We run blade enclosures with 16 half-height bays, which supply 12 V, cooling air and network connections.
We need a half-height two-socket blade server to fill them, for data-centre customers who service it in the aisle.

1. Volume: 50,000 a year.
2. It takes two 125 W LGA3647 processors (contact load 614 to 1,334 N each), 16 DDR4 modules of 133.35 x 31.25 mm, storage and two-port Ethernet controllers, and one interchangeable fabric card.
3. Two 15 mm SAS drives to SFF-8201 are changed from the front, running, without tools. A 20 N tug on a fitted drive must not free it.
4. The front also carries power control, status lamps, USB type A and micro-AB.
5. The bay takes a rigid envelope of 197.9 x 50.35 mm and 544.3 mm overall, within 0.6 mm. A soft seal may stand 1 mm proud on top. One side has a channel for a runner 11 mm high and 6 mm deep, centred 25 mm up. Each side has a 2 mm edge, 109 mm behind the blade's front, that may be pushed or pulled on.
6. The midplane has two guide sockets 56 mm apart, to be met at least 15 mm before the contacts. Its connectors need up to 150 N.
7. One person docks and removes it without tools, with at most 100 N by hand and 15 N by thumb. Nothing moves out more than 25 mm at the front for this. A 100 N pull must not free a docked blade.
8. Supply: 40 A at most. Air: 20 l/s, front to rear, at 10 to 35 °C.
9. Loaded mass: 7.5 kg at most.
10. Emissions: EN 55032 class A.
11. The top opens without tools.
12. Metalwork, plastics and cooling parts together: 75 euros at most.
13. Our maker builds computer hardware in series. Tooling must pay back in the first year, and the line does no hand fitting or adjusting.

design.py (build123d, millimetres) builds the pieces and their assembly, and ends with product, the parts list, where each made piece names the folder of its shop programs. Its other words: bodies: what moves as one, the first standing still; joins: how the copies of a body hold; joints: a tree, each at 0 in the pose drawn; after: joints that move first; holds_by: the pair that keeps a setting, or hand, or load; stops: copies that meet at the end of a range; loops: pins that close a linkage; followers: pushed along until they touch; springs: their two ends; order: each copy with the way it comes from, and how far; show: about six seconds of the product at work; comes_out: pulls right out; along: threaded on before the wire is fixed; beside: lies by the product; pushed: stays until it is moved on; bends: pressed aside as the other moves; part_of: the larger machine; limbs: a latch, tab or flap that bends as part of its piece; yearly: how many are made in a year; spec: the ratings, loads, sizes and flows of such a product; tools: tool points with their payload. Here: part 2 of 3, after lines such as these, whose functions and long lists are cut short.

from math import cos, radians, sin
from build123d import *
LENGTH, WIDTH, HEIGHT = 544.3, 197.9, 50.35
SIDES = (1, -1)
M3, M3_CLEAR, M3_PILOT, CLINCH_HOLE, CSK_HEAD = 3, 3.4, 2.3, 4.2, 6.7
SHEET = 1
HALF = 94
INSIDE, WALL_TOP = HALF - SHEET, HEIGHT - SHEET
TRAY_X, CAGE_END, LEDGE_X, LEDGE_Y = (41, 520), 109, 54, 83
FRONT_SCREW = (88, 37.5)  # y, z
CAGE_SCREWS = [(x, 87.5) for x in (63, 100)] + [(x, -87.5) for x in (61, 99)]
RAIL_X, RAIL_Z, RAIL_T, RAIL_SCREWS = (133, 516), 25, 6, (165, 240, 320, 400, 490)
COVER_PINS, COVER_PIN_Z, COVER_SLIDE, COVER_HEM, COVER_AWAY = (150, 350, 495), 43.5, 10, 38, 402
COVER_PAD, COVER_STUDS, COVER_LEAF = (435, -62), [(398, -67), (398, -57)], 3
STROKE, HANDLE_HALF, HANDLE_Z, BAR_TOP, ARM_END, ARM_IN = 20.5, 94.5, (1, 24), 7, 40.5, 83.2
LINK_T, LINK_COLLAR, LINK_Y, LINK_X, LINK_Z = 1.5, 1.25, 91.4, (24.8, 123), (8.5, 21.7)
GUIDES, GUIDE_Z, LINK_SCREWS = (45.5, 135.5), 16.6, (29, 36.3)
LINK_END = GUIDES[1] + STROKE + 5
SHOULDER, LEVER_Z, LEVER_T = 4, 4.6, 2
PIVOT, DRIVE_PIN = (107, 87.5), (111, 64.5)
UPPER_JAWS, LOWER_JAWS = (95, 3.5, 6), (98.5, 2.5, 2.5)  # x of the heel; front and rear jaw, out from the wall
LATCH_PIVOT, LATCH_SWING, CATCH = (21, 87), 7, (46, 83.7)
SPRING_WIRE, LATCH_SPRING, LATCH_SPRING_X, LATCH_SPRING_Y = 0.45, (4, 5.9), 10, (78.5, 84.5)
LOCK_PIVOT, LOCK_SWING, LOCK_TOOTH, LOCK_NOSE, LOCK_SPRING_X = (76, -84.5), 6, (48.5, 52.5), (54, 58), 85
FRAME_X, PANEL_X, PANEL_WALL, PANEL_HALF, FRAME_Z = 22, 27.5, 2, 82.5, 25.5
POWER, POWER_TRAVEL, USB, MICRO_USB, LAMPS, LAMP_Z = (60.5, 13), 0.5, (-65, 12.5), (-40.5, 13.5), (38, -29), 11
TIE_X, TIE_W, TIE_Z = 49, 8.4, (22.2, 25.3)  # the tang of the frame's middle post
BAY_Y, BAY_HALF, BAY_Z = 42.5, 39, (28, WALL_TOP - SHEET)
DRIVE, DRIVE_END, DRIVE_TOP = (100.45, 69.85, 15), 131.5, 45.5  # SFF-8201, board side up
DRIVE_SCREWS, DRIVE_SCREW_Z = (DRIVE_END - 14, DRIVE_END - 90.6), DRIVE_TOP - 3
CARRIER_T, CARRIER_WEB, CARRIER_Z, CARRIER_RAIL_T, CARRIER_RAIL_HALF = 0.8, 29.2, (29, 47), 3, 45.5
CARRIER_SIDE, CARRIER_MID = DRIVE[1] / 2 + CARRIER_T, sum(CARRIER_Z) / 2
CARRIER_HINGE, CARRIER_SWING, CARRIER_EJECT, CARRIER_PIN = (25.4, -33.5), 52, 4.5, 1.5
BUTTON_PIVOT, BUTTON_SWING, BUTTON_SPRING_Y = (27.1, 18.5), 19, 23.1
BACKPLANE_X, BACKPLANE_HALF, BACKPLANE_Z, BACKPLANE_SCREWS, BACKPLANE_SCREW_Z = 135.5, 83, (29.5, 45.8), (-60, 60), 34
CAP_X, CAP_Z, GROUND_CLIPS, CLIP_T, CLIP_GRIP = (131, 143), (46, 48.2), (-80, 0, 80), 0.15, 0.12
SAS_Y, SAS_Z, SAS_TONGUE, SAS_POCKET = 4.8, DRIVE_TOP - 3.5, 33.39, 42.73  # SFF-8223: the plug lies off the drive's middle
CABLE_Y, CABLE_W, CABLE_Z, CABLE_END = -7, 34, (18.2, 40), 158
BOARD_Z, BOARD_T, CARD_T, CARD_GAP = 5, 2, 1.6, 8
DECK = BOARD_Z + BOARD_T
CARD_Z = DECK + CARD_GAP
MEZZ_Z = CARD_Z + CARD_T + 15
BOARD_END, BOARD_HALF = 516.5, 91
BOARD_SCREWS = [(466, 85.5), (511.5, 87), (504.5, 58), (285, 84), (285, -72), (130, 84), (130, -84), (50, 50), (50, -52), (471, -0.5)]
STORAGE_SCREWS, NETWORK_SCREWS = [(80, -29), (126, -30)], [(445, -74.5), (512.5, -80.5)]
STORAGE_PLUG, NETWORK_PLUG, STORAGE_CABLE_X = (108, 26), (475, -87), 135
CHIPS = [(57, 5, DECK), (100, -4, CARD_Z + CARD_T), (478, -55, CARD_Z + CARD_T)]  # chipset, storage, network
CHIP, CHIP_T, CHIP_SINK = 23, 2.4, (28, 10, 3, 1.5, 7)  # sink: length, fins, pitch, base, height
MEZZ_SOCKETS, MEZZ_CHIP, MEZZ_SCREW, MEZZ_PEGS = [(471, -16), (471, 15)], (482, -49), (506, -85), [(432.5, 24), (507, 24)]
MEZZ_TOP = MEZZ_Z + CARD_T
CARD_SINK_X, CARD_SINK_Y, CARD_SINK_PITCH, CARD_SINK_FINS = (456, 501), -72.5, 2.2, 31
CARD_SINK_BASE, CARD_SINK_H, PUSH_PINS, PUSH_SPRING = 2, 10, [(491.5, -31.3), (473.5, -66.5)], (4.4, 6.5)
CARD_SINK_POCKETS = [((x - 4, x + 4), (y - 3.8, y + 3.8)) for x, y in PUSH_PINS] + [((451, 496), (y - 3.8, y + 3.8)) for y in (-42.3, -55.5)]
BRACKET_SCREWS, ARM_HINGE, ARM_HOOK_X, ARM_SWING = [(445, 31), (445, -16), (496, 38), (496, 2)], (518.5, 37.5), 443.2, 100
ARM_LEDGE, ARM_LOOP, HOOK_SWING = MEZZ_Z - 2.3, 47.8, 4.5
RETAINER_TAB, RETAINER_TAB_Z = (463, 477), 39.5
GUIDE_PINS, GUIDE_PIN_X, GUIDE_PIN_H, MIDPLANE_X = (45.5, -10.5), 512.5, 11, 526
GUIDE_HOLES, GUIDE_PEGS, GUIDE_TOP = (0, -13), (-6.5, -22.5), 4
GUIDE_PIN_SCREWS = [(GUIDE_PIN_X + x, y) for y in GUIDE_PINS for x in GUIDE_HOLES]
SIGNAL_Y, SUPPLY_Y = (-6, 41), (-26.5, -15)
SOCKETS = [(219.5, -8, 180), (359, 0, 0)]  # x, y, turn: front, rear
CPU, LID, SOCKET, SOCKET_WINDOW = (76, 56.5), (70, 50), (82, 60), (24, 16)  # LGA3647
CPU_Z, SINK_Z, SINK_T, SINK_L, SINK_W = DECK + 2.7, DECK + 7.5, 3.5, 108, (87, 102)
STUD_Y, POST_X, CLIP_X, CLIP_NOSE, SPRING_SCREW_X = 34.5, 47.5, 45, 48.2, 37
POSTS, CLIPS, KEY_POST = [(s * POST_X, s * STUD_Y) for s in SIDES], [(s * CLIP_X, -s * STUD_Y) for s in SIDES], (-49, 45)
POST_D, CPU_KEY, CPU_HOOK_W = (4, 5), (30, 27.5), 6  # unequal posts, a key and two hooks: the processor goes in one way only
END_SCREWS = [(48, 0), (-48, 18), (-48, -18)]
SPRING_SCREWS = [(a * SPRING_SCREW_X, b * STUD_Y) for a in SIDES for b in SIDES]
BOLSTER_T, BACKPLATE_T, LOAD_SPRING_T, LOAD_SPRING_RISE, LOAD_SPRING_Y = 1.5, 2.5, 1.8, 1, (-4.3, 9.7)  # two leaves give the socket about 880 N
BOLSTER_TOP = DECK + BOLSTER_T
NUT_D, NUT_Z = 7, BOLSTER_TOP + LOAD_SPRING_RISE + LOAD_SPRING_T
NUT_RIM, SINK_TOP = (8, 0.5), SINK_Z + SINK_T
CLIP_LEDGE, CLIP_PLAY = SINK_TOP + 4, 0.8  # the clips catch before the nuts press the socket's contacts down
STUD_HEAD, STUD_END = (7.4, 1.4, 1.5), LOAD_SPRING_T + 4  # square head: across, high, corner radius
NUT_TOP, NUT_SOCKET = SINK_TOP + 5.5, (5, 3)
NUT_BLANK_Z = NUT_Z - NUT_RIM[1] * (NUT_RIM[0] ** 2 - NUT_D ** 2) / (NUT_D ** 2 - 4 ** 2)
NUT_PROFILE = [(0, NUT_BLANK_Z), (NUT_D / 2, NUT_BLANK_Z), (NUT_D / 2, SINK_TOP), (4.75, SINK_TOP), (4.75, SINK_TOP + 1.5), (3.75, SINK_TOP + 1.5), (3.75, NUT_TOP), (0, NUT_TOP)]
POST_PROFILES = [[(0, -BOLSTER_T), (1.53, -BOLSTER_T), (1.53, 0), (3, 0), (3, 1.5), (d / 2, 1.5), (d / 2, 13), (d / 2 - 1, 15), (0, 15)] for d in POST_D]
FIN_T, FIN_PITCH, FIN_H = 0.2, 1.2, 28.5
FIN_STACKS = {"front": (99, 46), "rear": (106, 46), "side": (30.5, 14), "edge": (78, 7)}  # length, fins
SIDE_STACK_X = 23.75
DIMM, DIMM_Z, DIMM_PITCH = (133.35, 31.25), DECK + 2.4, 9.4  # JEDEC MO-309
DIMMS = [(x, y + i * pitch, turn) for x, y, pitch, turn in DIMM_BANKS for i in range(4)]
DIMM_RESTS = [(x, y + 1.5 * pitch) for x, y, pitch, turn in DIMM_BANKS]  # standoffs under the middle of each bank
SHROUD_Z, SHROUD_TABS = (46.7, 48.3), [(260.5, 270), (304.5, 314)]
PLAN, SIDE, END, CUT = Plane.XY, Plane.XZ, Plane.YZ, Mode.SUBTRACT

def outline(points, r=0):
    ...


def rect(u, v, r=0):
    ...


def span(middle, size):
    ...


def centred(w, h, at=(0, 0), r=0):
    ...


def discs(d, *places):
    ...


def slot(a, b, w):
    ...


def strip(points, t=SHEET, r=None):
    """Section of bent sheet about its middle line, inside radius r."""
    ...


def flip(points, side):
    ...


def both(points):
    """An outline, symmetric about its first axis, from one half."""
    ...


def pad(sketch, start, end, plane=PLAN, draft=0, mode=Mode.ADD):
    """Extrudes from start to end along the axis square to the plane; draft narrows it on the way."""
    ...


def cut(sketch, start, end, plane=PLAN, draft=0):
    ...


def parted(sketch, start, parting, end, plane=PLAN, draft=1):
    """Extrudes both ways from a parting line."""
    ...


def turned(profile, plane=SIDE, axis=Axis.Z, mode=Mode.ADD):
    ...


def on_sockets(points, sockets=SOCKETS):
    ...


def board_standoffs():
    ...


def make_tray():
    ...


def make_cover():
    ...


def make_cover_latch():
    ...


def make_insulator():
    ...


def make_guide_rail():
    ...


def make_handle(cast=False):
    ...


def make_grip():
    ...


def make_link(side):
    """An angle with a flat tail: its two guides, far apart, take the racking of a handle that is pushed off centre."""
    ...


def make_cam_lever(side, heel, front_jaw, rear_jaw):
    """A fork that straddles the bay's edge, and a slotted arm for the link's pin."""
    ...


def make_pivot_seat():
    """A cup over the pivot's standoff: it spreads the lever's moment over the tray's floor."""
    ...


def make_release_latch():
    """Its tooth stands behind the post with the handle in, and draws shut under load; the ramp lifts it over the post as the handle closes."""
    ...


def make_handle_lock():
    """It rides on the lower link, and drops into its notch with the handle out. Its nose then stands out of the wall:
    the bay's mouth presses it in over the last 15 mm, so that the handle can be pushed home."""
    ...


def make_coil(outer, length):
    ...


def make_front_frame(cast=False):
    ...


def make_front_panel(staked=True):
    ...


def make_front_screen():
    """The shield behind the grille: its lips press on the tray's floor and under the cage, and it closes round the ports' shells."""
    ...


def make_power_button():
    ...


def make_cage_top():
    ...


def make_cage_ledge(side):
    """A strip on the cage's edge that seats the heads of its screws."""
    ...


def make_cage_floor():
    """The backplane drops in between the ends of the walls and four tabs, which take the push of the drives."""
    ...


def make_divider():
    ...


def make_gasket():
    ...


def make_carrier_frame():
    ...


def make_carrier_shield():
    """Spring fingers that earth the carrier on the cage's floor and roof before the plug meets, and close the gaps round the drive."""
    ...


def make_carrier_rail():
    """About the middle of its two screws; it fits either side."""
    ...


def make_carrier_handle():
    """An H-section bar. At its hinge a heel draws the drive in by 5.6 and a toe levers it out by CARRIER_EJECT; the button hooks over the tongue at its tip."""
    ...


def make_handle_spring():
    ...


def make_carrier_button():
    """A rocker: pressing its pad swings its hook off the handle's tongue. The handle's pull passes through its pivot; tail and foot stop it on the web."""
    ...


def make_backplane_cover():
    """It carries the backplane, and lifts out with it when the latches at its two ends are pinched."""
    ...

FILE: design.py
def make_ground_clip():
    """It grips the backplane's cover and hooks over its front edge; its foot presses on the backplane's earth, its crest on the server's cover."""
    t = CLIP_T
    foot, x, hook = BACKPLANE_X + CARD_T + t / 2, CAP_X[1] + 1, CAP_X[0] - t / 2
    low, high = CAP_Z[0] - t / 2 + CLIP_GRIP, CAP_Z[1] + t / 2 - CLIP_GRIP
    line = [(foot, low - 3), (foot, low), (x, low), (x, high), (x - 3, high), (CAP_X[0] + 4, WALL_TOP + 0.3), (hook, high + 0.5), (hook, high - 1)]
    with BuildPart() as clip:
        pad(strip(line, t, 6 * t), -3, 3, SIDE)
    return clip.part


# Bare boards
def make_system_board():
    edge = [(78, 74), (84, 53), (115, 53), (118, 56), (124, 56), (124, LINK_Y - 2), (LINK_END + 1, LINK_Y - 2), (LINK_END + 4, BOARD_HALF), (BOARD_END, BOARD_HALF)]
    front = [(30.5, -74), (30.5, -34), (32, -31), (32, -26), (38, -22), (38, 30), (32, 34), (32, 74)]  # set back behind the grille
    with BuildPart() as board:
        notch = [(BOARD_END, 74), (510, 74), (510, 50), (BOARD_END, 50), (BOARD_END, -28), (510, -28), (510, -35), (BOARD_END, -35)]
        pad(outline(front + edge + notch + flip(edge, -1)[::-1], 1), 0, BOARD_T)
        cut(discs(3.2, *system_holes()), 0, BOARD_T)
        cut(discs(2.5, *[(GUIDE_PIN_X + x, y) for x in GUIDE_PEGS for y in GUIDE_PINS]), 0, BOARD_T)
    return board.part


def system_holes():
    return board_standoffs() + BRACKET_SCREWS + on_sockets(END_SCREWS + SPRING_SCREWS + CLIPS)


def make_card(points, holes, d=3.2):
    with BuildPart() as card:
        pad(outline(points, 1), 0, CARD_T)
        cut(discs(d, *holes), 0, CARD_T)
    return card.part


def make_storage_card():
    return make_card([(75, -35), (139, -35), (139, 32), (75, 32)], STORAGE_SCREWS)


def make_network_card():
    return make_card([(440.5, -92), (BOARD_END, -92), (BOARD_END, -35), (510, -35), (510, -30.5), (440.5, -30.5)], NETWORK_SCREWS + [MEZZ_SCREW])


def make_mezzanine_card():
    edge = [(428, 29.5), (428, 5.5), (448, 5.5), (448, -5.5), (428, -5.5), (428, -25), (454, -25), (454, -89.5), (510, -89.5), (510, -74), (512, -72), (512, 29.5)]
    return make_card(edge, MEZZ_PEGS + PUSH_PINS + [MEZZ_SCREW])


def make_backplane():
    """Lying flat, drive side up: its x is the server's -y, its y the height."""
    half, (low, high) = BACKPLANE_HALF, BACKPLANE_Z
    return make_card([(-half, low), (half, low), (half, high), (-half, high)], [(y, BACKPLANE_SCREW_Z) for y in BACKPLANE_SCREWS], 2.5)


# Processor clamp and heat sinks, about the socket's middle
def make_bolster():
    with BuildPart() as plate:
        pad(centred(SINK_L - 1, 79, r=3), DECK, BOLSTER_TOP)
        pad(centred(2 * SPRING_SCREW_X + 10, 2 * (STUD_Y + LOAD_SPRING_Y[1]), r=2), DECK, BOLSTER_TOP)
        cut(centred(SOCKET[0] + 1, SOCKET[1] + 1, r=1), DECK, BOLSTER_TOP)
        cut(centred(STUD_HEAD[0] + 0.4, 2 * STUD_Y + STUD_HEAD[0] + 0.6, r=1), DECK, BOLSTER_TOP)  # holds the studs' heads against turning
        cut(discs(M3_CLEAR, *END_SCREWS, *SPRING_SCREWS, *CLIPS), DECK, BOLSTER_TOP)
        cut(discs(M3, *POSTS), DECK, BOLSTER_TOP)
    return plate.part


def make_backplate():
    with BuildPart() as plate:
        pad(centred(SINK_L, 81, r=4), BOARD_Z - BACKPLATE_T, BOARD_Z)
        cut(centred(48, 30, r=3), 0, BOARD_Z)
        cut(discs(M3, *SPRING_SCREWS, *CLIPS), 0, BOARD_Z)
        cut(discs(M3_CLEAR, *END_SCREWS), 0, BOARD_Z)  # these screws go on into the tray
    return plate.part


def make_load_spring():
    """As the nut holds it; free, it lies flat on the bolster."""
    t, end, foot = LOAD_SPRING_T, SPRING_SCREW_X + 4.3, SPRING_SCREW_X - 3.8
    low, high = BOLSTER_TOP + t / 2, NUT_Z - t / 2
    with BuildPart() as spring:
        pad(strip([(-end, low), (-foot, low), (-5, high), (5, high), (foot, low), (end, low)], t, 4 * t), *LOAD_SPRING_Y, SIDE)
        cut(discs(M3_CLEAR, (-SPRING_SCREW_X, 0), (SPRING_SCREW_X, 0)), 0, NUT_Z)
        cut(discs(4.1), 0, NUT_Z)
    return spring.part


def make_load_stud():
    with BuildPart() as stud:
        pad(centred(STUD_HEAD[0], STUD_HEAD[0], r=STUD_HEAD[2]), 0, -STUD_HEAD[1])
        pad(discs(4), 0, STUD_END)  # M4
    return stud.part


def make_sink_post(n):
    with BuildPart() as post:
        turned(POST_PROFILES[n])
    return post.part


def make_sink_nut(peened=True):
    with BuildPart() as nut:
        turned(NUT_PROFILE)
        with BuildSketch(PLAN.offset(NUT_TOP)):
            RegularPolygon(NUT_SOCKET[0] / 2, 6, major_radius=False)
        extrude(amount=-NUT_SOCKET[1], mode=CUT)
        if peened:  # the rim keeps it in the sink, and lets it rise until the sink is seated
            cut(discs(NUT_D + 1), NUT_Z, NUT_BLANK_Z)
            pad(discs(NUT_RIM[0]), NUT_Z, NUT_Z + NUT_RIM[1])
        cut(discs(4), NUT_BLANK_Z, NUT_TOP)  # M4
    return nut.part


def make_processor_carrier(staked=True):
    """The processor snaps in from below, between two hooks on springy bars, and goes in and out with the sink."""
    z, top, nose, end, under = SINK_Z - 1.5, CLIP_LEDGE + 0.8, CLIP_NOSE + 1.3, CPU[0] / 2 + 0.2, CPU_Z - 0.15
    with BuildPart() as carrier:
        half = [(-53, 40), (-36, 40), (-26, 28.2), (26, 28.2), (36, 40), (53, 40)]
        pad(outline(both(half), 1), z, SINK_Z)
        pad(centred(LID[0] + 3.6, LID[1] + 4.4, r=1), z, CPU_Z + 1.9)  # stays clear of the package, so that the sink bears on the lid
        pad(centred(2.2, 1.2, (CPU_KEY[0], CPU_KEY[1] + 0.1)), z, CPU_Z + 0.3)
        cut(centred(LID[0] + 0.6, LID[1] + 0.6), z, SINK_Z)
        cut(centred(LID[0] + 0.6, LID[1] + 0.6), z, CPU_Z)
        pad(discs(8.9, *POSTS), SINK_Z, SINK_TOP + (0 if staked else 0.9), draft=0.6)
        if staked:  # hot-staked over the sink's base
            pad(discs(10.4, *POSTS), SINK_TOP, SINK_TOP + 0.6)
        for d, post in zip(POST_D, POSTS):
            cut(discs(d + 0.3, post), z, top, draft=0.6)
        with PolarLocations(0, 2):
            for x in (end - 1.2, end + 1.4):
                cut(rect((x, x + 1.2), span(0, 40)), z, SINK_Z)
            pad(outline([(end, z), (end - 0.06, under), (end - 0.8, under), (end - 0.8, under - 0.4), (end + 0.2, under - 1.4), (end + 1.3, under - 1.4), (end + 1.4, z)]), *span(0, CPU_HOOK_W), SIDE)
            for s in SIDES:
                cut(outline([(s * CPU_HOOK_W / 2, z), (s * CPU_HOOK_W / 2, under - 1.4), (s * (CPU_HOOK_W / 2 - 0.2), under - 1.4)]), end - 1, end + 2, END)
            pad(rect((CLIP_X - 3.7, nose + 2), span(-STUD_Y, 10.4), 1.4), SINK_Z, top, draft=0.6)
            cut(rect((nose, SINK_L), span(-STUD_Y, 12)), top, z, draft=0.6)
            cut(rect((CLIP_NOSE - 0.05, SINK_L), span(-STUD_Y, 12)), top, CLIP_LEDGE - CLIP_PLAY, draft=0.6)
            cut(slot((CLIP_X + 0.6, -STUD_Y), (SINK_L, -STUD_Y), 5), top, z, draft=0.6)
    return carrier.part


def make_sink_clip():
    ledge, end = CLIP_LEDGE, SINK_L / 2
    with BuildPart() as clip:
        parted(outline([(CLIP_X - 3.2, BOLSTER_TOP), (end + 0.6, BOLSTER_TOP), (end + 0.6, ledge + 4.5), (CLIP_NOSE + 2, ledge + 4.5), (CLIP_NOSE, ledge + 0.8), (CLIP_NOSE, ledge),
                        (end - 0.9, ledge), (end - 0.9, BOLSTER_TOP + 1.5), (CLIP_X - 3.2, BOLSTER_TOP + 1.5)]), -4.5, 0, 4.5, SIDE, 0.6)
        cut(discs(M3_CLEAR, (CLIP_X, 0)), DECK, SINK_Z)
    return clip.part

def make_sink_base(width, key=False):
    with BuildPart() as base:
        pad(centred(SINK_L, width, r=2.5), SINK_Z, SINK_TOP)
        with PolarLocations(0, 2):
            cut(rect((CLIP_X - 4, SINK_L), span(-STUD_Y, 11), 1.5), 0, HEIGHT)
        cut(discs(9, *POSTS), 0, HEIGHT)
        cut(discs(NUT_D + 0.3, (0, STUD_Y), (0, -STUD_Y)), 0, HEIGHT)
        if key:
            cut(discs(7, KEY_POST), 0, HEIGHT)
    return base.part


def make_fin_stack(kind):
    """A folded strip: walls side by side along x, with crests at the top and the foot in turn."""
    length, count = FIN_STACKS[kind]
    with BuildPart() as stack:
        pad(rect((-FIN_T / 2, stack_width(kind) - FIN_T / 2), (0, FIN_H)), 0, length, SIDE)
        for first, z in ((0, (0, FIN_H - FIN_T)), (1, (FIN_T, FIN_H))):
            with Locations(*[(FIN_PITCH * i, 0) for i in range(first, count - 1, 2)]):
                cut(rect((FIN_T / 2, FIN_PITCH - FIN_T / 2), z), 0, length, SIDE)
    return stack.part


def stack_width(kind):
    return (FIN_STACKS[kind][1] - 1) * FIN_PITCH + FIN_T


def make_air_shroud():
    low, top = SHROUD_Z
    (a, b), (c, d) = SHROUD_TABS
    bar, wing, lane, skirt = (281, 301), 391, SINK_W[1] / 2 + 0.2, DIMM_Z + DIMM[1] + 1.2
    half = [(a, 71), (a, HALF), (b, HALF), (b, 89), (c, 89), (c, HALF), (d, HALF), (d, 89), (wing, 89), (wing, lane), (bar[1], lane)]
    with BuildPart() as shroud:
        pad(outline([(bar[0], 48), (bar[0] - 4, 50), *both(half), (bar[0] - 4, -57), (bar[0], -57)], 0.8), low, top)
        pad(rect((294, 295.6), span(0, 174)), top, top + 0.9)
        pad(rect((294, 295.6), span(0, 178)), low, skirt, draft=0.6)
        pad(rect((bar[0] - 2, bar[0] - 0.4), (72.5, 88.5)), low, DECK + 4, draft=0.6)
        for s in SIDES:
            pad(rect((bar[1] + 2, wing), (s * lane, s * (lane + 1.6))), low, 25, draft=0.6)
            pad(rect((wing - 1.6, wing), (s * (lane + 1), s * 89)), low, skirt, draft=0.6)
            for tab in SHROUD_TABS:
                pad(rect(tab, (s * (INSIDE - 1.8), s * (INSIDE - 0.2))), low, low - 6, draft=0.6)
            for panel in ((bar[1] - 1, d + 0.5), (d + 2, wing - 2)):
                across = (s * (lane + 2.5), s * (87 if s > 0 else 80))
                cut(rect(panel, across, 1), top, top - 0.4)
        cut(slot((291, 21), (291, 29), 3.4), low, top)
        cut(slot((291, -26), (291, -34), 3.4), low, top)
    return shroud.part


# Cards' hardware and rear
def make_extruded_sink(length, count, pitch, base, height):
    """Fins along x, from the origin."""
    with BuildPart() as sink:
        pad(rect((0, (count - 1) * pitch + 1), (0, height)), 0, length, END)
        with Locations(*[(0, pitch * i) for i in range(count - 1)]):
            cut(rect((1, pitch), (base, height)), 0, length, END)
    return sink.part


def make_chip_sink():
    return make_extruded_sink(*CHIP_SINK)


def make_card_sink():
    with BuildPart() as sink:
        with Locations((CARD_SINK_X[0], CARD_SINK_Y)):
            add(make_extruded_sink(CARD_SINK_X[1] - CARD_SINK_X[0], CARD_SINK_FINS, CARD_SINK_PITCH, CARD_SINK_BASE, CARD_SINK_H))
        for x, y in CARD_SINK_POCKETS:
            cut(rect(x, y, 2.2), CARD_SINK_BASE, CARD_SINK_H)
        cut(discs(3.2, *PUSH_PINS), 0, CARD_SINK_H)
    return sink.part


def make_card_bracket():
    z, (hx, hz) = MEZZ_Z - 2, ARM_HINGE
    with BuildPart() as bracket:
        pad(outline([(429, 29), (429, 5), (439, 5), (439, -5), (429, -5), (429, -22), (453, -22), (453, 29), (489, 29), (489, -12), (516, -12), (516, -7), (MIDPLANE_X, -7),
                     (MIDPLANE_X, 42), (516, 42), (516, 48), (475, 48), (464, 45), (464, 36), (441, 36), (441, 29)], 0.8), z, MEZZ_Z)
        cut(rect((ARM_HOOK_X - 0.2, ARM_HOOK_X + 4.5), span(0, 7)), z, MEZZ_Z)
        cut(rect((474, 486), (36.5, 41), 0.5), z, MEZZ_Z)
        for x, y in GUIDE_PIN_SCREWS:  # ways for the key to the guide pins' screws
            cut(slot((x, y), (x, y + (4 if y > 0 else -4)), 3.5), z, MEZZ_Z)
        pad(rect((475, 487), (46.2, 48)), z, DECK + 4, draft=0.6)
        pad(rect((451, 453), (-20, 34)), z, z - 8, draft=0.6)
        pad(rect((489, 491), (-10, 44)), z, z - 8, draft=0.6)
        pad(discs(7, *BRACKET_SCREWS), z, DECK, draft=0.6)
        cut(discs(M3_PILOT, *BRACKET_SCREWS), DECK, DECK + 9, draft=0.6)
        cut(discs(3.8, *BRACKET_SCREWS), MEZZ_Z, DECK + 10.5, draft=0.6)
        pad(discs(3, *MEZZ_PEGS), MEZZ_Z, MEZZ_TOP)
        pad(centred(6, 4, (hx, 0)), MEZZ_Z, hz + 2.4, draft=1)
        cut(discs(2, ARM_HINGE), -3, 3, SIDE)
    return bracket.part


def make_card_arm():
    """Open, it leans on its tail past upright. Its hook hangs from a loop; a finger on the pad before it bends it back."""
    (hx, hz), x, top, half, swing = ARM_HINGE, ARM_HOOK_X, ARM_HINGE[1] + 4.5, 5, radians(ARM_SWING)
    tail, ledge, loop = hx + (hz - MEZZ_Z + (top - hz) * cos(swing)) / sin(swing), ARM_LEDGE, ARM_LOOP
    hook = [(x + 0.2, loop), (x + 0.1, top), (x - 4, top), (x - 4, top - 2.5), (x, top - 4.5), (x - 0.12, ledge), (x - 0.9, ledge), (x - 0.9, ledge - 0.4), (x + 0.5, ledge - 2.3),
            (x + 1.4, ledge - 2.3), (x + 1.7, loop - 1.6), (x + 3.3, loop - 1.6), (x + 3.4, top - 2), (x + 5, top - 2), (x + 4.9, loop)]
    with BuildPart() as arm:
        pad(outline(both([(x - 2, half), (hx - 5, half), (hx - 4, 6.3), (tail, 6.3)])), top - 2, top)
        cut(rect((hx - 6, tail), span(0, 4.6)), top - 2, top)
        cut(rect((x - 2, x + 3.6), span(0, 7)), top - 2, top)
        for s in SIDES:
            pad(rect((x + 6, hx - 3), (s * (half - 1.6), s * half)), top - 2, MEZZ_TOP + 0.1, draft=0.6)
            pad(rect((hx - 3.5, tail), (s * 2.3, s * 6.3)), top - 2, hz - 3, draft=0.6)
        cut(outline([(hx + 3, hz - 3), (tail, top - 2), (tail, hz - 3)]), -7, 7, SIDE)
        pad(outline(hook), -2.5, 2.5, SIDE)
        with Locations(*[(475 + 2 * i, 0) for i in range(6)]):
            pad(centred(1, 2 * half - 1), top, top + 0.5)
        cut(discs(2.3, ARM_HINGE), 7, -7, SIDE, 0.5)
    return arm.part


def make_card_retainer():
    x, y, top = (454.5, 510.5), (-89.5, -73.2), RETAINER_TAB_Z + 2
    with BuildPart() as retainer:
        parted(rect(x, y, 1.5), MEZZ_TOP, RETAINER_TAB_Z, top)
        cut(rect((x[0] + 1.6, MEZZ_SCREW[0] - 4.6), (y[0] + 1.6, y[1] - 1.6), 0.5), MEZZ_TOP, top - 1.6, draft=1)
        cut(rect((MEZZ_SCREW[0] - 6, x[1] - 1.6), (MEZZ_SCREW[1] + 4.6, y[1] - 1.6)), MEZZ_TOP, top - 1.6, draft=1)
        cut(discs(6.2, MEZZ_SCREW), top, MEZZ_TOP + 2, draft=1)
        cut(discs(3.2, MEZZ_SCREW), MEZZ_TOP, top)
        pad(rect(RETAINER_TAB, (-HALF, y[0] + 1.6)), RETAINER_TAB_Z, top)  # lies in a notch of the wall
        cut(discs(2.5, (468, -84), (472.5, -84)), MEZZ_TOP, top)
    return retainer.part


def make_guide_pin(cast=False):
    """About its own axis; its rear screw stands at x = 0. Two pegs set it on the board, two screws hold it to the tray."""
    tip, foot, toe, step = LENGTH - GUIDE_PIN_X, -GUIDE_PIN_H, GUIDE_PEGS[1] - 2, GUIDE_HOLES[1] - 3.5
    with BuildPart() as pin:
        turned([(8, 0), (8, 2.3), (tip - 8, 2.3), (tip - 7, 2.75), (tip - 4, 2.75), (tip, 0.5), (tip, 0)], PLAN, Axis.X)
        parted(outline([(toe, foot), (11.5, foot), (11.5, GUIDE_TOP), (step, GUIDE_TOP), (step, foot + 3), (toe, foot + 3)], 0.8), -3, 0, 3, SIDE)
        pad(discs(2.45, *[(x, 0) for x in GUIDE_PEGS]), foot + 0.5, foot - 1.8)
        for s in SIDES:
            cut(rect((3.2, 9.5), (foot + 2, -3), 0.8), s * 3, s * 1, SIDE, 3)
            cut(rect((GUIDE_HOLES[1] + 3.2, -3.2), (foot + 2, GUIDE_TOP - 2), 0.8), s * 3, s * 1, SIDE, 3)
        if not cast:
            cut(discs(3.2, *[(x, 0) for x in GUIDE_HOLES]), foot, GUIDE_TOP)
    return pin.part


# Bought parts
def make_screw(d, length, head, high):
    with BuildPart() as screw:
        turned([(0, -length), (d / 2 - 0.3, -length), (d / 2, 0.35 - length), (d / 2, 0), (head / 2, 0), (head / 2, 0.45 * high), (0.3 * head, high), (0, high)])
        for size in ((0.55 * head, 0.7), (0.7, 0.55 * head)):
            cut(centred(*size), high, 0.4 * high)
    return screw.part


def make_cap_screw(length):
    with BuildPart() as screw:
        turned([(0, -length), (1.2, -length), (1.5, 0.35 - length), (1.5, 0), (2.75, 0), (2.75, 2.7), (2.5, 3), (0, 3)])
        with BuildSketch(Plane.XY.offset(3)):
            RegularPolygon(1.25, 6, major_radius=False)
        extrude(amount=-1.5, mode=CUT)
    return screw.part


def make_button_screw(length):
    with BuildPart() as screw:
        turned([(0, -length), (1.2, -length), (1.5, 0.35 - length), (1.5, 0), (2.85, 0), (2.85, 0.25), (2.6, 0.7), (1.3, 1.65), (0, 1.65)])
        with BuildSketch(Plane.XY.offset(1.65)):
            RegularPolygon(1, 6, major_radius=False)
        extrude(amount=-1, mode=CUT)
    return screw.part


def make_flat_screw(length):
    with BuildPart() as screw:
        turned([(0, -length), (1.2, -length), (1.5, 0.3 - length), (1.5, -1.86), (CSK_HEAD / 2, 0), (0, 0)])
        with BuildSketch():
            RegularPolygon(1, 6, major_radius=False)
        extrude(amount=-1.2, mode=CUT)
    return screw.part


def make_shoulder_screw(thread, shoulder):
    r = SHOULDER / 2
    with BuildPart() as screw:
        turned([(0, -thread), (1.5, -thread), (1.5, 0), (r, 0), (r, shoulder), (3.5, shoulder), (3.5, shoulder + 1.5), (0, shoulder + 1.5)])
        with BuildSketch(Plane.XY.offset(shoulder + 1.5)):
            RegularPolygon(1, 6, major_radius=False)
        extrude(amount=-1.2, mode=CUT)
    return screw.part


def make_round(bore, *steps, hexagon=0):
    """Standoffs, nuts, washers, studs and pins: steps of (diameter, from, to)."""
    with BuildPart() as part:
        for d, start, end in steps:
            pad(discs(d), start, end)
        if hexagon:
            with BuildSketch():
                RegularPolygon(2.75, 6, major_radius=False)
            extrude(amount=hexagon)
        if bore:
            cut(discs(bore), -1, 50)
    return part.part


def make_push_pin():
    head = CARD_T + CHIP_T + CARD_SINK_BASE + PUSH_SPRING[1]
    with BuildPart() as pin:
        turned([(0.7, -3), (1.2, -3), (2, 0), (1.45, 0), (1.45, head), (2.75, head), (2.75, head + 1.2), (0, head + 1.2), (0, head), (0.7, head)])
    return pin.part


def make_housing(size, room=None, depth=0):
    """A connector or chip standing on z = 0, open at the top."""
    with BuildPart() as housing:
        pad(centred(*size[:2]), 0, size[2])
        if room:
            cut(centred(*room), size[2], size[2] - depth)
    return housing.part


def make_port(length, width, height, axis, mouth, tongue=None):
    """A right-angle socket on z = 0 whose mouth, at x = 0, looks toward -x."""
    with BuildPart() as port:
        pad(centred(width, height, (0, axis)), 0, length, END)
        pad(rect((4, length), span(0, width)), 0, axis)
        cut(centred(*mouth, (0, axis)), 0, 0.6 * length, END)
        if tongue:
            pad(centred(*tongue, (0, axis + mouth[1] / 5)), 0.5, length, END)
    return port.part


def make_lamp():
    with BuildPart() as lamp:
        pad(rect((32.5, 37), span(0, 4.6)), DECK, LAMP_Z + 2.3)
        pad(discs(3, (0, LAMP_Z)), PANEL_X + 0.2, 32.5, END)
    return lamp.part


def make_switch():
    with BuildPart() as switch:
        pad(rect((34, 40), span(POWER[0], 8)), DECK, POWER[1] + 4)
        cut(discs(3.1, POWER), 34, 37 + POWER_TRAVEL, END)
    return switch.part


def make_switch_plunger():
    with BuildPart() as plunger:
        pad(discs(3, POWER), PANEL_X + PANEL_WALL + 0.2, 37, END)
    return plunger.part


def make_drive():
    length, width, height = DRIVE
    with BuildPart() as drive:
        pad(rect((DRIVE_END - length, DRIVE_END), span(0, width), 1), DRIVE_TOP - height, DRIVE_TOP)
        cut(drive_board_outline(), DRIVE_TOP, DRIVE_TOP - 1)
        cut(rect((DRIVE_END - 6, DRIVE_END), span(SAS_Y, SAS_POCKET)), DRIVE_TOP, SAS_Z - 3.2)
        pad(rect((DRIVE_END - 6, DRIVE_END - 0.5), span(SAS_Y, SAS_TONGUE)), *span(SAS_Z, 1.2))  # SFF-8680 plug
        cut(discs(M3, *[(x, s * 61.72 / 2) for x in DRIVE_SCREWS for s in SIDES]), DRIVE_TOP, DRIVE_TOP - 1.4)
        for s in SIDES:
            cut(discs(M3, *[(x, DRIVE_SCREW_Z) for x in DRIVE_SCREWS]), s * width / 2, s * (width / 2 - 3.5), SIDE)
    return drive.part


def drive_board_outline():
    x = DRIVE_SCREWS[0]
    board = outline(both([(x - 60, 34), (x - 2.5, 34), (x - 2.5, 28.5), (x + 2.5, 28.5), (x + 2.5, 34), (x + 5, 34), (x + 5, 29), (DRIVE_END - 1, 29)]))
    return board - rect((DRIVE_END - 6, DRIVE_END), span(SAS_Y, SAS_POCKET))


def make_drive_board():
    with BuildPart() as board:
        pad(drive_board_outline(), DRIVE_TOP, DRIVE_TOP - 1)
    return board.part


def make_drive_receptacle():  # SFF-8680
    x = DRIVE_END - 5.5
    with BuildPart() as receptacle:
        pad(centred(SAS_POCKET - 1, 5.6, (SAS_Y, SAS_Z)), x, BACKPLANE_X, END)
        cut(centred(SAS_TONGUE + 0.2, 1.4, (SAS_Y, SAS_Z)), x, DRIVE_END, END)
        cut(centred(SAS_TONGUE + 2.6, 3.8, (SAS_Y, SAS_Z)), x, x + 1.2, END, 45)
    return receptacle.part


def make_flat_cable():
    low, high = CABLE_Z
    with BuildPart() as cable:
        pad(strip([(BACKPLANE_X + CARD_T + 1, high), (CABLE_END, high), (CABLE_END, low), (STORAGE_CABLE_X - 1, low)], 0.3, 10), *span(CABLE_Y, CABLE_W), SIDE)
    return cable.part


def make_cable_socket(x, z, level):
    with BuildPart() as socket:
        pad(rect(x, span(CABLE_Y, CABLE_W + 4)), *z)
        cut(rect((x[1] - 4, x[1]), span(CABLE_Y, CABLE_W)), *span(level, 0.27))
    return socket.part


def make_processor_socket():
    with BuildPart() as socket:
        pad(centred(*SOCKET), DECK, DECK + 4)
        cut(centred(CPU[0] + 0.2, CPU[1] + 0.2), CPU_Z, DECK + 4)
        cut(centred(CPU[0] + 1.4, CPU[1] + 1.4), DECK + 4, DECK + 3.4, draft=45)
        cut(centred(*SOCKET_WINDOW), DECK, CPU_Z)
        for s in SIDES:  # room for the carrier's hooks
            cut(centred(4.4, CPU_HOOK_W + 1, (s * (SOCKET[0] / 2 - 2.2), 0)), DECK + 0.8, DECK + 4)
    return socket.part


def make_processor():
    with BuildPart() as processor:
        pad(centred(*CPU), CPU_Z, CPU_Z + 1.5)
        pad(centred(*LID, r=2), CPU_Z + 1.5, SINK_Z)
        cut(centred(3, 1.6, CPU_KEY), CPU_Z, CPU_Z + 1.5)
    return processor.part


def make_dimm():
    length, height = DIMM
    with BuildPart() as dimm:
        pad(rect(span(0, length), (DIMM_Z, DIMM_Z + height)), -0.7, 0.7, SIDE)
        pad(rect(span(0, length - 8), (DIMM_Z + 5, DIMM_Z + height - 2)), -2.6, 2.6, SIDE)
        cut(rect(span(5.6, 1.5), (DIMM_Z, DIMM_Z + 4)), -1, 1, SIDE)
        for s in SIDES:
            cut(centred(4.2, 3, (s * length / 2, DIMM_Z + 16)), -1, 1, SIDE)
    return dimm.part


def make_dimm_spreader():
    top = DIMM_Z + DIMM[1]
    with BuildPart() as spreader:
        pad(centred(DIMM[0] - 8, 6.6), DIMM_Z + 5, top - 1)
        for band in ((-31, -7.5), (22, 32.5), (51, 62)):
            pad(rect(band, span(0, 6.6)), top - 1, top + 0.6)
        cut(centred(DIMM[0], 5.2), DIMM_Z, top)
    return spreader.part


def make_dimm_socket():
    with BuildPart() as socket:
        pad(centred(142, 6.4), DECK, DIMM_Z + 3.6)
        for s in SIDES:
            pad(rect((s * 63.5, s * 67.5), span(0, 6.4)), DECK, DIMM_Z + 13)
        cut(centred(DIMM[0] + 0.2, 1.5), DIMM_Z, HEIGHT)
        pad(centred(1.3, 1.5, (5.6, 0)), DIMM_Z, DIMM_Z + 3.6)
    return socket.part


def make_dimm_latch():
    end, notch = DIMM[0] / 2, DIMM_Z + 14.6
    with BuildPart() as latch:
        pad(outline([(67.5, DIMM_Z + 3.6), (70, DIMM_Z + 3.6), (70, notch), (71, notch + 1), (71, notch + 2.5), (end + 0.3, notch + 2.5), (end - 0.5, notch + 0.6), (end - 0.5, notch), (67.5, notch)]), -2.7, 2.7, SIDE)
    return latch.part


def at(points, z=0, turn=(0, 0, 0)):
    return [Pos(x, y, z) * Rot(*turn) for x, y in points]


def on_wall(points, y, side):
    """Places on a side wall, with z pointing inward."""
    return [Pos(x, side * y, z) * Rot(90 * side, 0, 0) for x, z in points]


if __name__ == "__main__":
    FLIP, TO_REAR, TO_FRONT = (180, 0, 0), Rot(0, 90, 0), Rot(0, -90, 0)
    sockets = [Pos(x, y) * Rot(0, 0, turn) for x, y, turn in SOCKETS]
    dimms = [Pos(x, y) * Rot(0, 0, turn) for x, y, turn in DIMMS]
    bays = [Pos(0, s * BAY_Y) for s in SIDES]
    studs = [(0, STUD_Y), (0, -STUD_Y)]
    pivots, guides = [PIVOT, *flip([PIVOT], -1), LOCK_PIVOT], [(x, GUIDE_Z) for x in GUIDES]
    aside, card_top = Pos(0, COVER_AWAY, -COVER_HEM), CARD_Z + CARD_T
    back = BACKPLANE_X + CARD_T
    fins = lambda socket, kind, x=0, y=0: socket * Pos(x + FIN_STACKS[kind][0] / 2, y - (stack_width(kind) - FIN_T) / 2, SINK_TOP) * Rot(0, 0, 90)
    side_y, edge_y = (stack_width("front") + stack_width("side")) / 2, (stack_width("front") + stack_width("edge")) / 2 + stack_width("side")
    standoff = lambda length: make_round(M3, (CLINCH_HOLE, 0, length))
    pan = lambda length: make_screw(M3, length, 5.6, 2.4)
    spacer = lambda length: make_round(0, (M3, -6, 0), hexagon=length) - Pos(0, 0, length) * Cylinder(M3 / 2, 12)
    clinch_nut, tapping = make_round(M3, (CLINCH_HOLE, -0.9, 0), (6.3, 0, 1.5)), make_screw(2.2, 6.5, 4.2, 1.8)
    each = lambda places, piece: [place * piece for place in places]
    coils = on_wall([(LATCH_SPRING_X, LEVER_Z + LEVER_T / 2)], LATCH_SPRING_Y[1], 1) + on_wall([(LOCK_SPRING_X, LEVER_Z + LEVER_T / 2)], INSIDE, -1)
    coils += [b * Pos(CARRIER_WEB, BUTTON_SPRING_Y, CARRIER_MID) * TO_FRONT for b in bays]

    assembly = Compound(children=[
        make_tray(),  # Tray-1
        make_insulator(),  # Insulator-1
        make_guide_rail(),  # Guide rail-1
        *each(on_wall([(x, RAIL_Z) for x in RAIL_SCREWS], INSIDE, 1), tapping),  # Rail screw
        *each(at(board_standoffs() + DIMM_RESTS), standoff(BOARD_Z)),  # Board standoff
        *each(at(on_sockets(END_SCREWS), SHEET), clinch_nut),  # Socket nut
        *each(at(pivots), standoff(3)),  # Pivot standoff

        *each(at(pivots), make_pivot_seat()),  # Pivot seat
        *each(at([CATCH]), standoff(7)),  # Catch post
        *each([p for s in SIDES for p in on_wall(guides, INSIDE, s)], clinch_nut),  # Guide nut
        *each([p for s in SIDES for p in on_wall(guides, INSIDE - 1.5, s)], make_shoulder_screw(2.4, LINK_T + 0.2)),  # Guide screw
        *each(at(pivots, LEVER_Z - 0.1), make_shoulder_screw(4.2, LEVER_T + 0.2)),  # Pivot screw
        make_cam_lever(1, *UPPER_JAWS),  # Upper cam lever-1
        make_cam_lever(-1, *LOWER_JAWS),  # Lower cam lever-1
        make_handle(),  # Handle-1
        make_grip(),  # Grip-1
        make_link(1),  # Upper link-1
        make_link(-1),  # Lower link-1
        *each([p * Rot(*FLIP) for s in SIDES for p in on_wall([(x, GUIDE_Z) for x in LINK_SCREWS], HANDLE_HALF - 0.3, s)], make_flat_screw(6)),  # Link screw
        *each(at([DRIVE_PIN, *flip([DRIVE_PIN], -1)], LINK_Z[0] + LINK_T, FLIP), standoff(6)),  # Drive pin
        make_release_latch(),  # Release latch-1
        *each(at([LATCH_PIVOT], LEVER_Z + LEVER_T + 0.1, FLIP), make_shoulder_screw(6, LEVER_T + 0.2)),  # Latch screw
        make_handle_lock(),  # Handle lock-1
        *each(coils, make_coil(*LATCH_SPRING)),  # Latch spring
        make_front_frame(),  # Front frame-1
        make_front_panel(),  # Front panel-1
        make_front_screen(),  # Front screen-1
        *each([Pos(TRAY_X[0] + SHEET, s * FRONT_SCREW[0], FRONT_SCREW[1]) * TO_REAR for s in SIDES], make_cap_screw(20)),  # Front screw
        make_power_button(),  # Power button-1
        make_switch(),  # Power switch-1
        make_switch_plunger(),  # Switch plunger-1
        *each(at([(0, y) for y in LAMPS]), make_lamp()),  # Status lamp
        Pos(PANEL_X + 0.5, USB[0], DECK) * make_port(15, 14.4, 7, USB[1] - DECK, (12.5, 5.1), (11, 1.8)),  # USB port-1
        Pos(PANEL_X + 0.5, MICRO_USB[0], DECK) * make_port(9, 7.8, 3, MICRO_USB[1] - DECK, (6.9, 1.9), (5, 0.6)),  # Service port-1
        make_cage_top(),  # Cage top-1
        make_cage_floor(),  # Cage floor-1
        make_divider(),  # Divider-1
        make_cage_ledge(1),  # Upper cage ledge-1
        make_cage_ledge(-1),  # Lower cage ledge-1
        *each(at([(TIE_X, 0)], BAY_Z[0], FLIP), standoff(6)),  # Tie pin
        make_gasket(),  # Gasket-1
        *each(at(CAGE_SCREWS, HEIGHT), make_flat_screw(6)),  # Cage screw
        *each(bays, make_carrier_frame()),  # Carrier frame
        *each(bays, make_carrier_handle()),  # Carrier handle
        *each(bays, make_carrier_button()),  # Carrier button
        *each(bays, make_handle_spring()),  # Handle spring
        *each(bays, make_carrier_shield()),  # Carrier shield
        *each([b * Pos(*p, CARRIER_Z[0]) for b in bays for p in (CARRIER_HINGE, BUTTON_PIVOT)], make_round(0.9, (CARRIER_PIN, 0, CARRIER_Z[1] - CARRIER_Z[0]))),  # Carrier pin
        *each([b * Pos(sum(DRIVE_SCREWS) / 2, s * CARRIER_SIDE, DRIVE_SCREW_Z) * Rot(0, 0, 90 - 90 * s) for b in bays for s in SIDES], make_carrier_rail()),  # Carrier rail
        *each([b * p * Rot(*FLIP) for b in bays for s in SIDES for p in on_wall([(x, DRIVE_SCREW_Z) for x in DRIVE_SCREWS], CARRIER_SIDE + CARRIER_RAIL_T - 0.2, s)], make_flat_screw(6)),  # Drive screw
        *each(bays, make_drive()),  # Drive
        *each(bays, make_drive_board()),  # Drive board
        Plane((back, 0, 0), (0, -1, 0), (-1, 0, 0)) * make_backplane(),  # Backplane-1
        *each(bays, make_drive_receptacle()),  # Drive receptacle
        make_backplane_cover(),  # Backplane cover-1
        *each(at([(0, y) for y in GROUND_CLIPS]), make_ground_clip()),  # Ground clip
        *each([Pos(BACKPLANE_X, y, BACKPLANE_SCREW_Z) * TO_FRONT for y in BACKPLANE_SCREWS], tapping),  # Backplane screw
        make_cable_socket((back, back + 5), span(CABLE_Z[1], 3), CABLE_Z[1]),  # Backplane cable socket-1
        make_cable_socket(span(STORAGE_CABLE_X, 6), (card_top, card_top + 3), CABLE_Z[0]),  # Storage cable socket-1
        make_flat_cable(),  # Flat cable-1
        Pos(0, 0, BOARD_Z) * make_system_board(),  # System board-1
        *each(at(BOARD_SCREWS, DECK), pan(6)),  # Board screw
        *each(sockets, make_processor_socket()),  # Processor socket
        *each(sockets, make_processor()),  # Processor
        *each(sockets, make_bolster()),  # Bolster
        *each(sockets, make_backplate()),  # Backplate
        *each(at(on_sockets(END_SCREWS), BOLSTER_TOP), pan(8)),  # Bolster screw
        *each([p * Rot(0, 0, a) * Pos(0, STUD_Y) for p in sockets for a in (0, 180)], make_load_spring()),  # Load spring
        *each(at(on_sockets(studs), NUT_Z - LOAD_SPRING_T), make_load_stud()),  # Load stud
        *each(at(on_sockets(SPRING_SCREWS), BOLSTER_TOP + LOAD_SPRING_T), make_button_screw(8)),  # Spring screw
        *each(at(on_sockets(POSTS[:1]), BOLSTER_TOP), make_sink_post(0)),  # Sink post
        *each(at(on_sockets(POSTS[1:]), BOLSTER_TOP), make_sink_post(1)),  # Thick sink post
        *each(at(on_sockets([KEY_POST], SOCKETS[1:]), DECK), spacer(15)),  # Key post
        *each([p * Rot(0, 0, a) * Pos(0, -STUD_Y) for p in sockets for a in (0, 180)], make_sink_clip()),  # Sink clip
        *each(at(on_sockets(CLIPS), BOLSTER_TOP + 1.5), pan(8)),  # Clip screw
        *each(sockets, make_processor_carrier()),  # Processor carrier
        sockets[0] * make_sink_base(SINK_W[0]),  # Front sink base-1
        sockets[1] * make_sink_base(SINK_W[1], key=True),  # Rear sink base-1
        fins(sockets[0], "front") * make_fin_stack("front"),  # Front fin stack-1
        fins(sockets[1], "rear") * make_fin_stack("rear"),  # Rear fin stack-1
        *each([fins(p, "side", a * SIDE_STACK_X, b * side_y) for p in sockets for a in SIDES for b in SIDES], make_fin_stack("side")),  # Side fin stack
        *each([fins(sockets[1], "edge", 0, s * edge_y) for s in SIDES], make_fin_stack("edge")),  # Edge fin stack
        *each(at(on_sockets(studs)), make_sink_nut()),  # Sink nut
        *each(dimms, make_dimm_socket()),  # Memory socket
        *each([p * Rot(0, 0, a) for p in dimms for a in (0, 180)], make_dimm_latch()),  # Memory latch
        *each(dimms, make_dimm()),  # DIMM
        *each(dimms, make_dimm_spreader()),  # DIMM spreader
        make_air_shroud(),  # Air shroud-1
        Pos(0, 0, CARD_Z) * make_storage_card(),  # Storage card-1
        Pos(0, 0, CARD_Z) * make_network_card(),  # Network card-1
        *each(at(STORAGE_SCREWS + NETWORK_SCREWS, DECK), spacer(CARD_GAP)),  # Card spacer
        *each(at(STORAGE_SCREWS + NETWORK_SCREWS, card_top), pan(6)),  # Card screw
        *each(at([STORAGE_PLUG, NETWORK_PLUG], DECK), make_housing((50, 6, 5), (47, 3.5), 3)),  # Card socket
        *each(at([STORAGE_PLUG, NETWORK_PLUG], CARD_Z, FLIP), make_housing((47, 3.54, CARD_GAP - 2))),  # Card plug
        Pos(*CHIPS[0]) * make_housing((CHIP, CHIP, CHIP_T)),  # Chipset-1
        Pos(*CHIPS[1]) * make_housing((CHIP, CHIP, CHIP_T)),  # Storage chip-1
        Pos(*CHIPS[2]) * make_housing((CHIP, CHIP, CHIP_T)),  # Network chip-1
        *each([Pos(x - CHIP_SINK[0] / 2, y - CHIP_SINK[0] / 2, z + CHIP_T) for x, y, z in CHIPS], make_chip_sink()),  # Chip sink
        make_card_bracket(),  # Card bracket-1
        *each(at(BRACKET_SCREWS, BOARD_Z, FLIP), make_screw(2.9, 9.5, 5.5, 2.4)),  # Bracket screw
        *each(at(MEZZ_SOCKETS, DECK), make_housing((30, 24, 19), (27, 21), 4)),  # Mezzanine socket
        Pos(0, 0, MEZZ_Z) * make_mezzanine_card(),  # Mezzanine card-1
        *each(at(MEZZ_SOCKETS[:1], MEZZ_Z, FLIP), make_housing((27, 21.04, MEZZ_Z - DECK - 15))),  # Mezzanine plug
        Pos(*MEZZ_CHIP, MEZZ_TOP) * make_housing((CHIP, CHIP, CHIP_T)),  # Fabric chip-1
        Pos(0, 0, MEZZ_TOP + CHIP_T) * make_card_sink(),  # Card sink-1
        *each(at(PUSH_PINS, MEZZ_Z), make_push_pin()),  # Push pin
        *each(at(PUSH_PINS, MEZZ_TOP + CHIP_T + CARD_SINK_BASE), make_coil(*PUSH_SPRING)),  # Pin spring
        *each(at([MEZZ_SCREW], card_top), make_round(M3, hexagon=MEZZ_Z - card_top)),  # Mezzanine spacer
        *each(at([MEZZ_SCREW], CARD_Z, FLIP), pan(6)),  # Spacer screw
        make_card_retainer(),  # Card retainer-1
        *each(at([MEZZ_SCREW], MEZZ_TOP + 2), pan(8)),  # Retainer screw
        make_card_arm(),  # Card arm-1
        *each(on_wall([ARM_HINGE], 8, 1), make_round(1.2, (2, 0, 16))),  # Arm pin
        *each(at([(GUIDE_PIN_X, y) for y in GUIDE_PINS], DECK + GUIDE_PIN_H), make_guide_pin()),  # Guide pin
        *each(at(GUIDE_PIN_SCREWS, DECK + GUIDE_PIN_H + GUIDE_TOP), make_cap_screw(20)),  # Guide pin screw
        Pos(MIDPLANE_X, sum(SIGNAL_Y) / 2, DECK) * Rot(0, 0, 180) * make_port(26, SIGNAL_Y[1] - SIGNAL_Y[0], 20, 11, (43, 16), (38, 6)),  # Signal connector-1
        Pos(MIDPLANE_X, sum(SUPPLY_Y) / 2, DECK) * Rot(0, 0, 180) * make_port(26, SUPPLY_Y[1] - SUPPLY_Y[0], 14, 8, (8, 10), (6, 1.5)),  # Power connector-1
        aside * make_cover(),  # Cover-1
        aside * make_cover_latch(),  # Cover latch-1
        *each([aside * p for s in SIDES for p in on_wall([(x, COVER_PIN_Z) for x in COVER_PINS], HALF + 0.2 + SHEET, s)], standoff(3)),  # Cover pin
        *each([aside * p for p in at(COVER_STUDS, HEIGHT, FLIP)], make_round(0, (M3, 0, 8))),  # Cover stud
        *each([aside * p for p in at(COVER_STUDS, WALL_TOP - COVER_LEAF, FLIP)], make_round(M3, (4.8, 2.4, 4), hexagon=2.4)),  # Cover nut
    ])


# Product
def names(piece, *numbers):
    """Copies of a piece: the first n, or from a to b."""
    first, last = (1, *numbers)[-2:]
    return [f"{piece}-{i}" for i in range(first, last + 1)]


def joined(a, b, how):
    """Pairs two lists of copies; the shorter is spread evenly over the longer."""
    n = max(len(a), len(b))
    return [[a[i * len(a) // n], b[i * len(b) // n], how] for i in range(n)]


def put(copies, way=(0, 0, 1), travel=50):
    return {"put": [copies] if isinstance(copies, str) else copies, "from": way, "travel": travel}


def group(name, *steps):
    return {"group": name, "steps": list(steps)}


def made(material, finish, *pieces, **words):
    return {p: {"folder": p.lower().replace(" ", "_"), "material": material, "finish": finish, **words} for p in pieces}


def standard(name, *pieces):
    return {p: {"bought": name} for p in pieces}


def unit(name, finish, material, grams, **words):
    return {"bought": name, "finish": finish, "material": material, "grams": grams, **words}


def thread(start, end, male=True, d=3, pitch=0.5):
    return {"male": male, "d": d, "pitch": pitch, "from": [0, 0, start], "to": [0, 0, end]}


UP, DOWN, FRONT, REAR, FAR, NEAR = (0, 0, 1), (0, 0, -1), (-1, 0, 0), (1, 0, 0), (0, 1, 0), (0, -1, 0)
BLACK, BLUE, GREY, GALVANISED = "#232428 plastic", "#5b93d6 plastic", "#8b8c91 paint", "galvanised steel DX51D"
DRIVE_NAME, DIMM_NAME = "2.5 inch SAS drive 1.8 TB 8 W", "DDR4 registered DIMM 32 GB 4 W with heat spreader"
SLOT_NAME, SWITCH_NAME = "DDR4 DIMM socket, 288 contacts, with latches", "right-angle push switch 50 mA 3 N, spring return"
STANDOFFS = names("Board standoff", len(board_standoffs() + DIMM_RESTS))
CARRIERS = [(1, BAY_Y), (2, -BAY_Y)]
BOARD = ["System board-1"]
SOLDERED = [*names("Processor socket", 2), *names("Memory socket", 16), *names("Card socket", 2), *names("Mezzanine socket", 2), *names("Status lamp", 2),
            "Chipset-1", "Signal connector-1", "Power connector-1", "USB port-1", "Service port-1", "Power switch-1"]

product = {
    "name": "Half-height two-socket blade server",
    "yearly": 50000,
    "pieces": {
        **made(GALVANISED, "zinc steel", "Tray", "Cover", "Cage top", "Cage floor", "Divider", "Upper cage ledge", "Lower cage ledge", "Carrier frame"),
        **made("structural steel S355", "zinc steel", "Upper link", "Lower link"),
        **made("steel C45", "zinc steel", "Upper cam lever", "Lower cam lever"),
        **made("steel DC01", "nickel", "Bolster"),
        **made("structural steel S355", "nickel", "Backplate"),
        **made("stainless spring steel 301", "stainless steel", "Load spring"),
        **made("stainless spring steel 301", "stainless steel", "Ground clip", "Front screen", "Carrier shield", flexible=True),
        **made("spring steel", "steel", "Latch spring", "Pin spring"),
        **made("spring steel", "steel", "Handle spring", flexible=True),
        **made("cold-heading steel C10C", "nickel", "Sink post", "Thick sink post", "Pivot seat"),
        **made("cold-heading steel C10C", "nickel", "Load stud", threads=[thread(LOAD_SPRING_T, STUD_END, d=4, pitch=0.7)]),
        **made("cold-heading steel C10C", "nickel", "Sink nut", set=True, threads=[thread(NUT_Z, NUT_TOP - NUT_SOCKET[1], False, 4, 0.7)]),
        **made("zinc", GREY, "Handle", "Front frame"),
        **made("zinc", "#35363a paint", "Release latch"),
        **made("zinc", "nickel", "Guide pin"),
        **made("zinc", "zinc", "Handle lock"),
        **made("copper", "copper", "Front sink base", "Rear sink base", "Front fin stack", "Rear fin stack", "Side fin stack", "Edge fin stack"),

        **made("aluminium 6063-T6", "aluminium", "Card sink", "Chip sink"),
        **made("PC-ABS V0", BLACK, "Guide rail", "Power button", "Backplane cover", "Air shroud", "Card bracket", "Card retainer"),
        **made("PC-ABS V0", BLACK, "Front panel", set=True),
        **made("PC V0", BLACK, "Processor carrier", set=True),
        **made("PC V0", BLACK, "Insulator"),
        **made("PC V0", "#6d6e73 plastic", "Carrier handle", "Carrier button"),
        **made("PC V0", BLUE, "Sink clip", "Card arm", "Cover latch"),
        **made("PA6 V0", BLACK, "Carrier rail"),
        **made("rubber EPDM", "black rubber", "Grip"),
        **made("foam", "#b98f72 fabric", "Gasket"),  # conductive fabric over foam
        **made("FR4", "#17603a plastic", "System board", "Backplane", "Storage card", "Network card", "Mezzanine card"),
        **standard("ISO7045 M3x6", "Board screw", "Card screw", "Spacer screw"),
        **standard("ISO7045 M3x8", "Bolster screw", "Clip screw", "Retainer screw"),
        **standard("ISO7380 M3x8", "Spring screw"),  # class 10.9: the leaves pry on them
        **standard("ISO4762 M3x20", "Front screw", "Guide pin screw"),
        **standard("ISO10642 M3x6", "Cage screw", "Drive screw", "Link screw"),  # the link screws go in with thread lock, which isn't drawn
        **standard("TAPPING 2.2x6.5", "Rail screw", "Backplane screw"),
        **standard("TAPPING 2.9x9.5", "Bracket screw"),
        **standard("STANDOFF M3x3", "Cover pin", "Pivot standoff"),
        **standard("STANDOFF M3x5", "Board standoff"),
        **standard("STANDOFF M3x6", "Drive pin", "Tie pin"),
        **standard("STANDOFF M3x7", "Catch post"),
        **standard("CLINCH M3", "Guide nut", "Socket nut"),
        **standard("STUD M3x8", "Cover stud"),
        **standard("ISO10511 M3", "Cover nut"),
        "Carrier pin": unit("coiled spring pin ISO 8750 1.5 x 18", "steel", "spring steel", 0.16),
        "Arm pin": unit("light coiled spring pin ISO 8751 2 x 16", "steel", "spring steel", 0.25),
        "Guide screw": unit("low-head shoulder screw M3 with locking patch, shoulder 4 x 1.7", "steel", "steel", 0.7, threads=[thread(0, -2.4)]),
        "Pivot screw": unit("low-head shoulder screw M3 with locking patch, shoulder 4 x 2.2", "steel", "steel", 0.8, threads=[thread(0, -4.2)]),
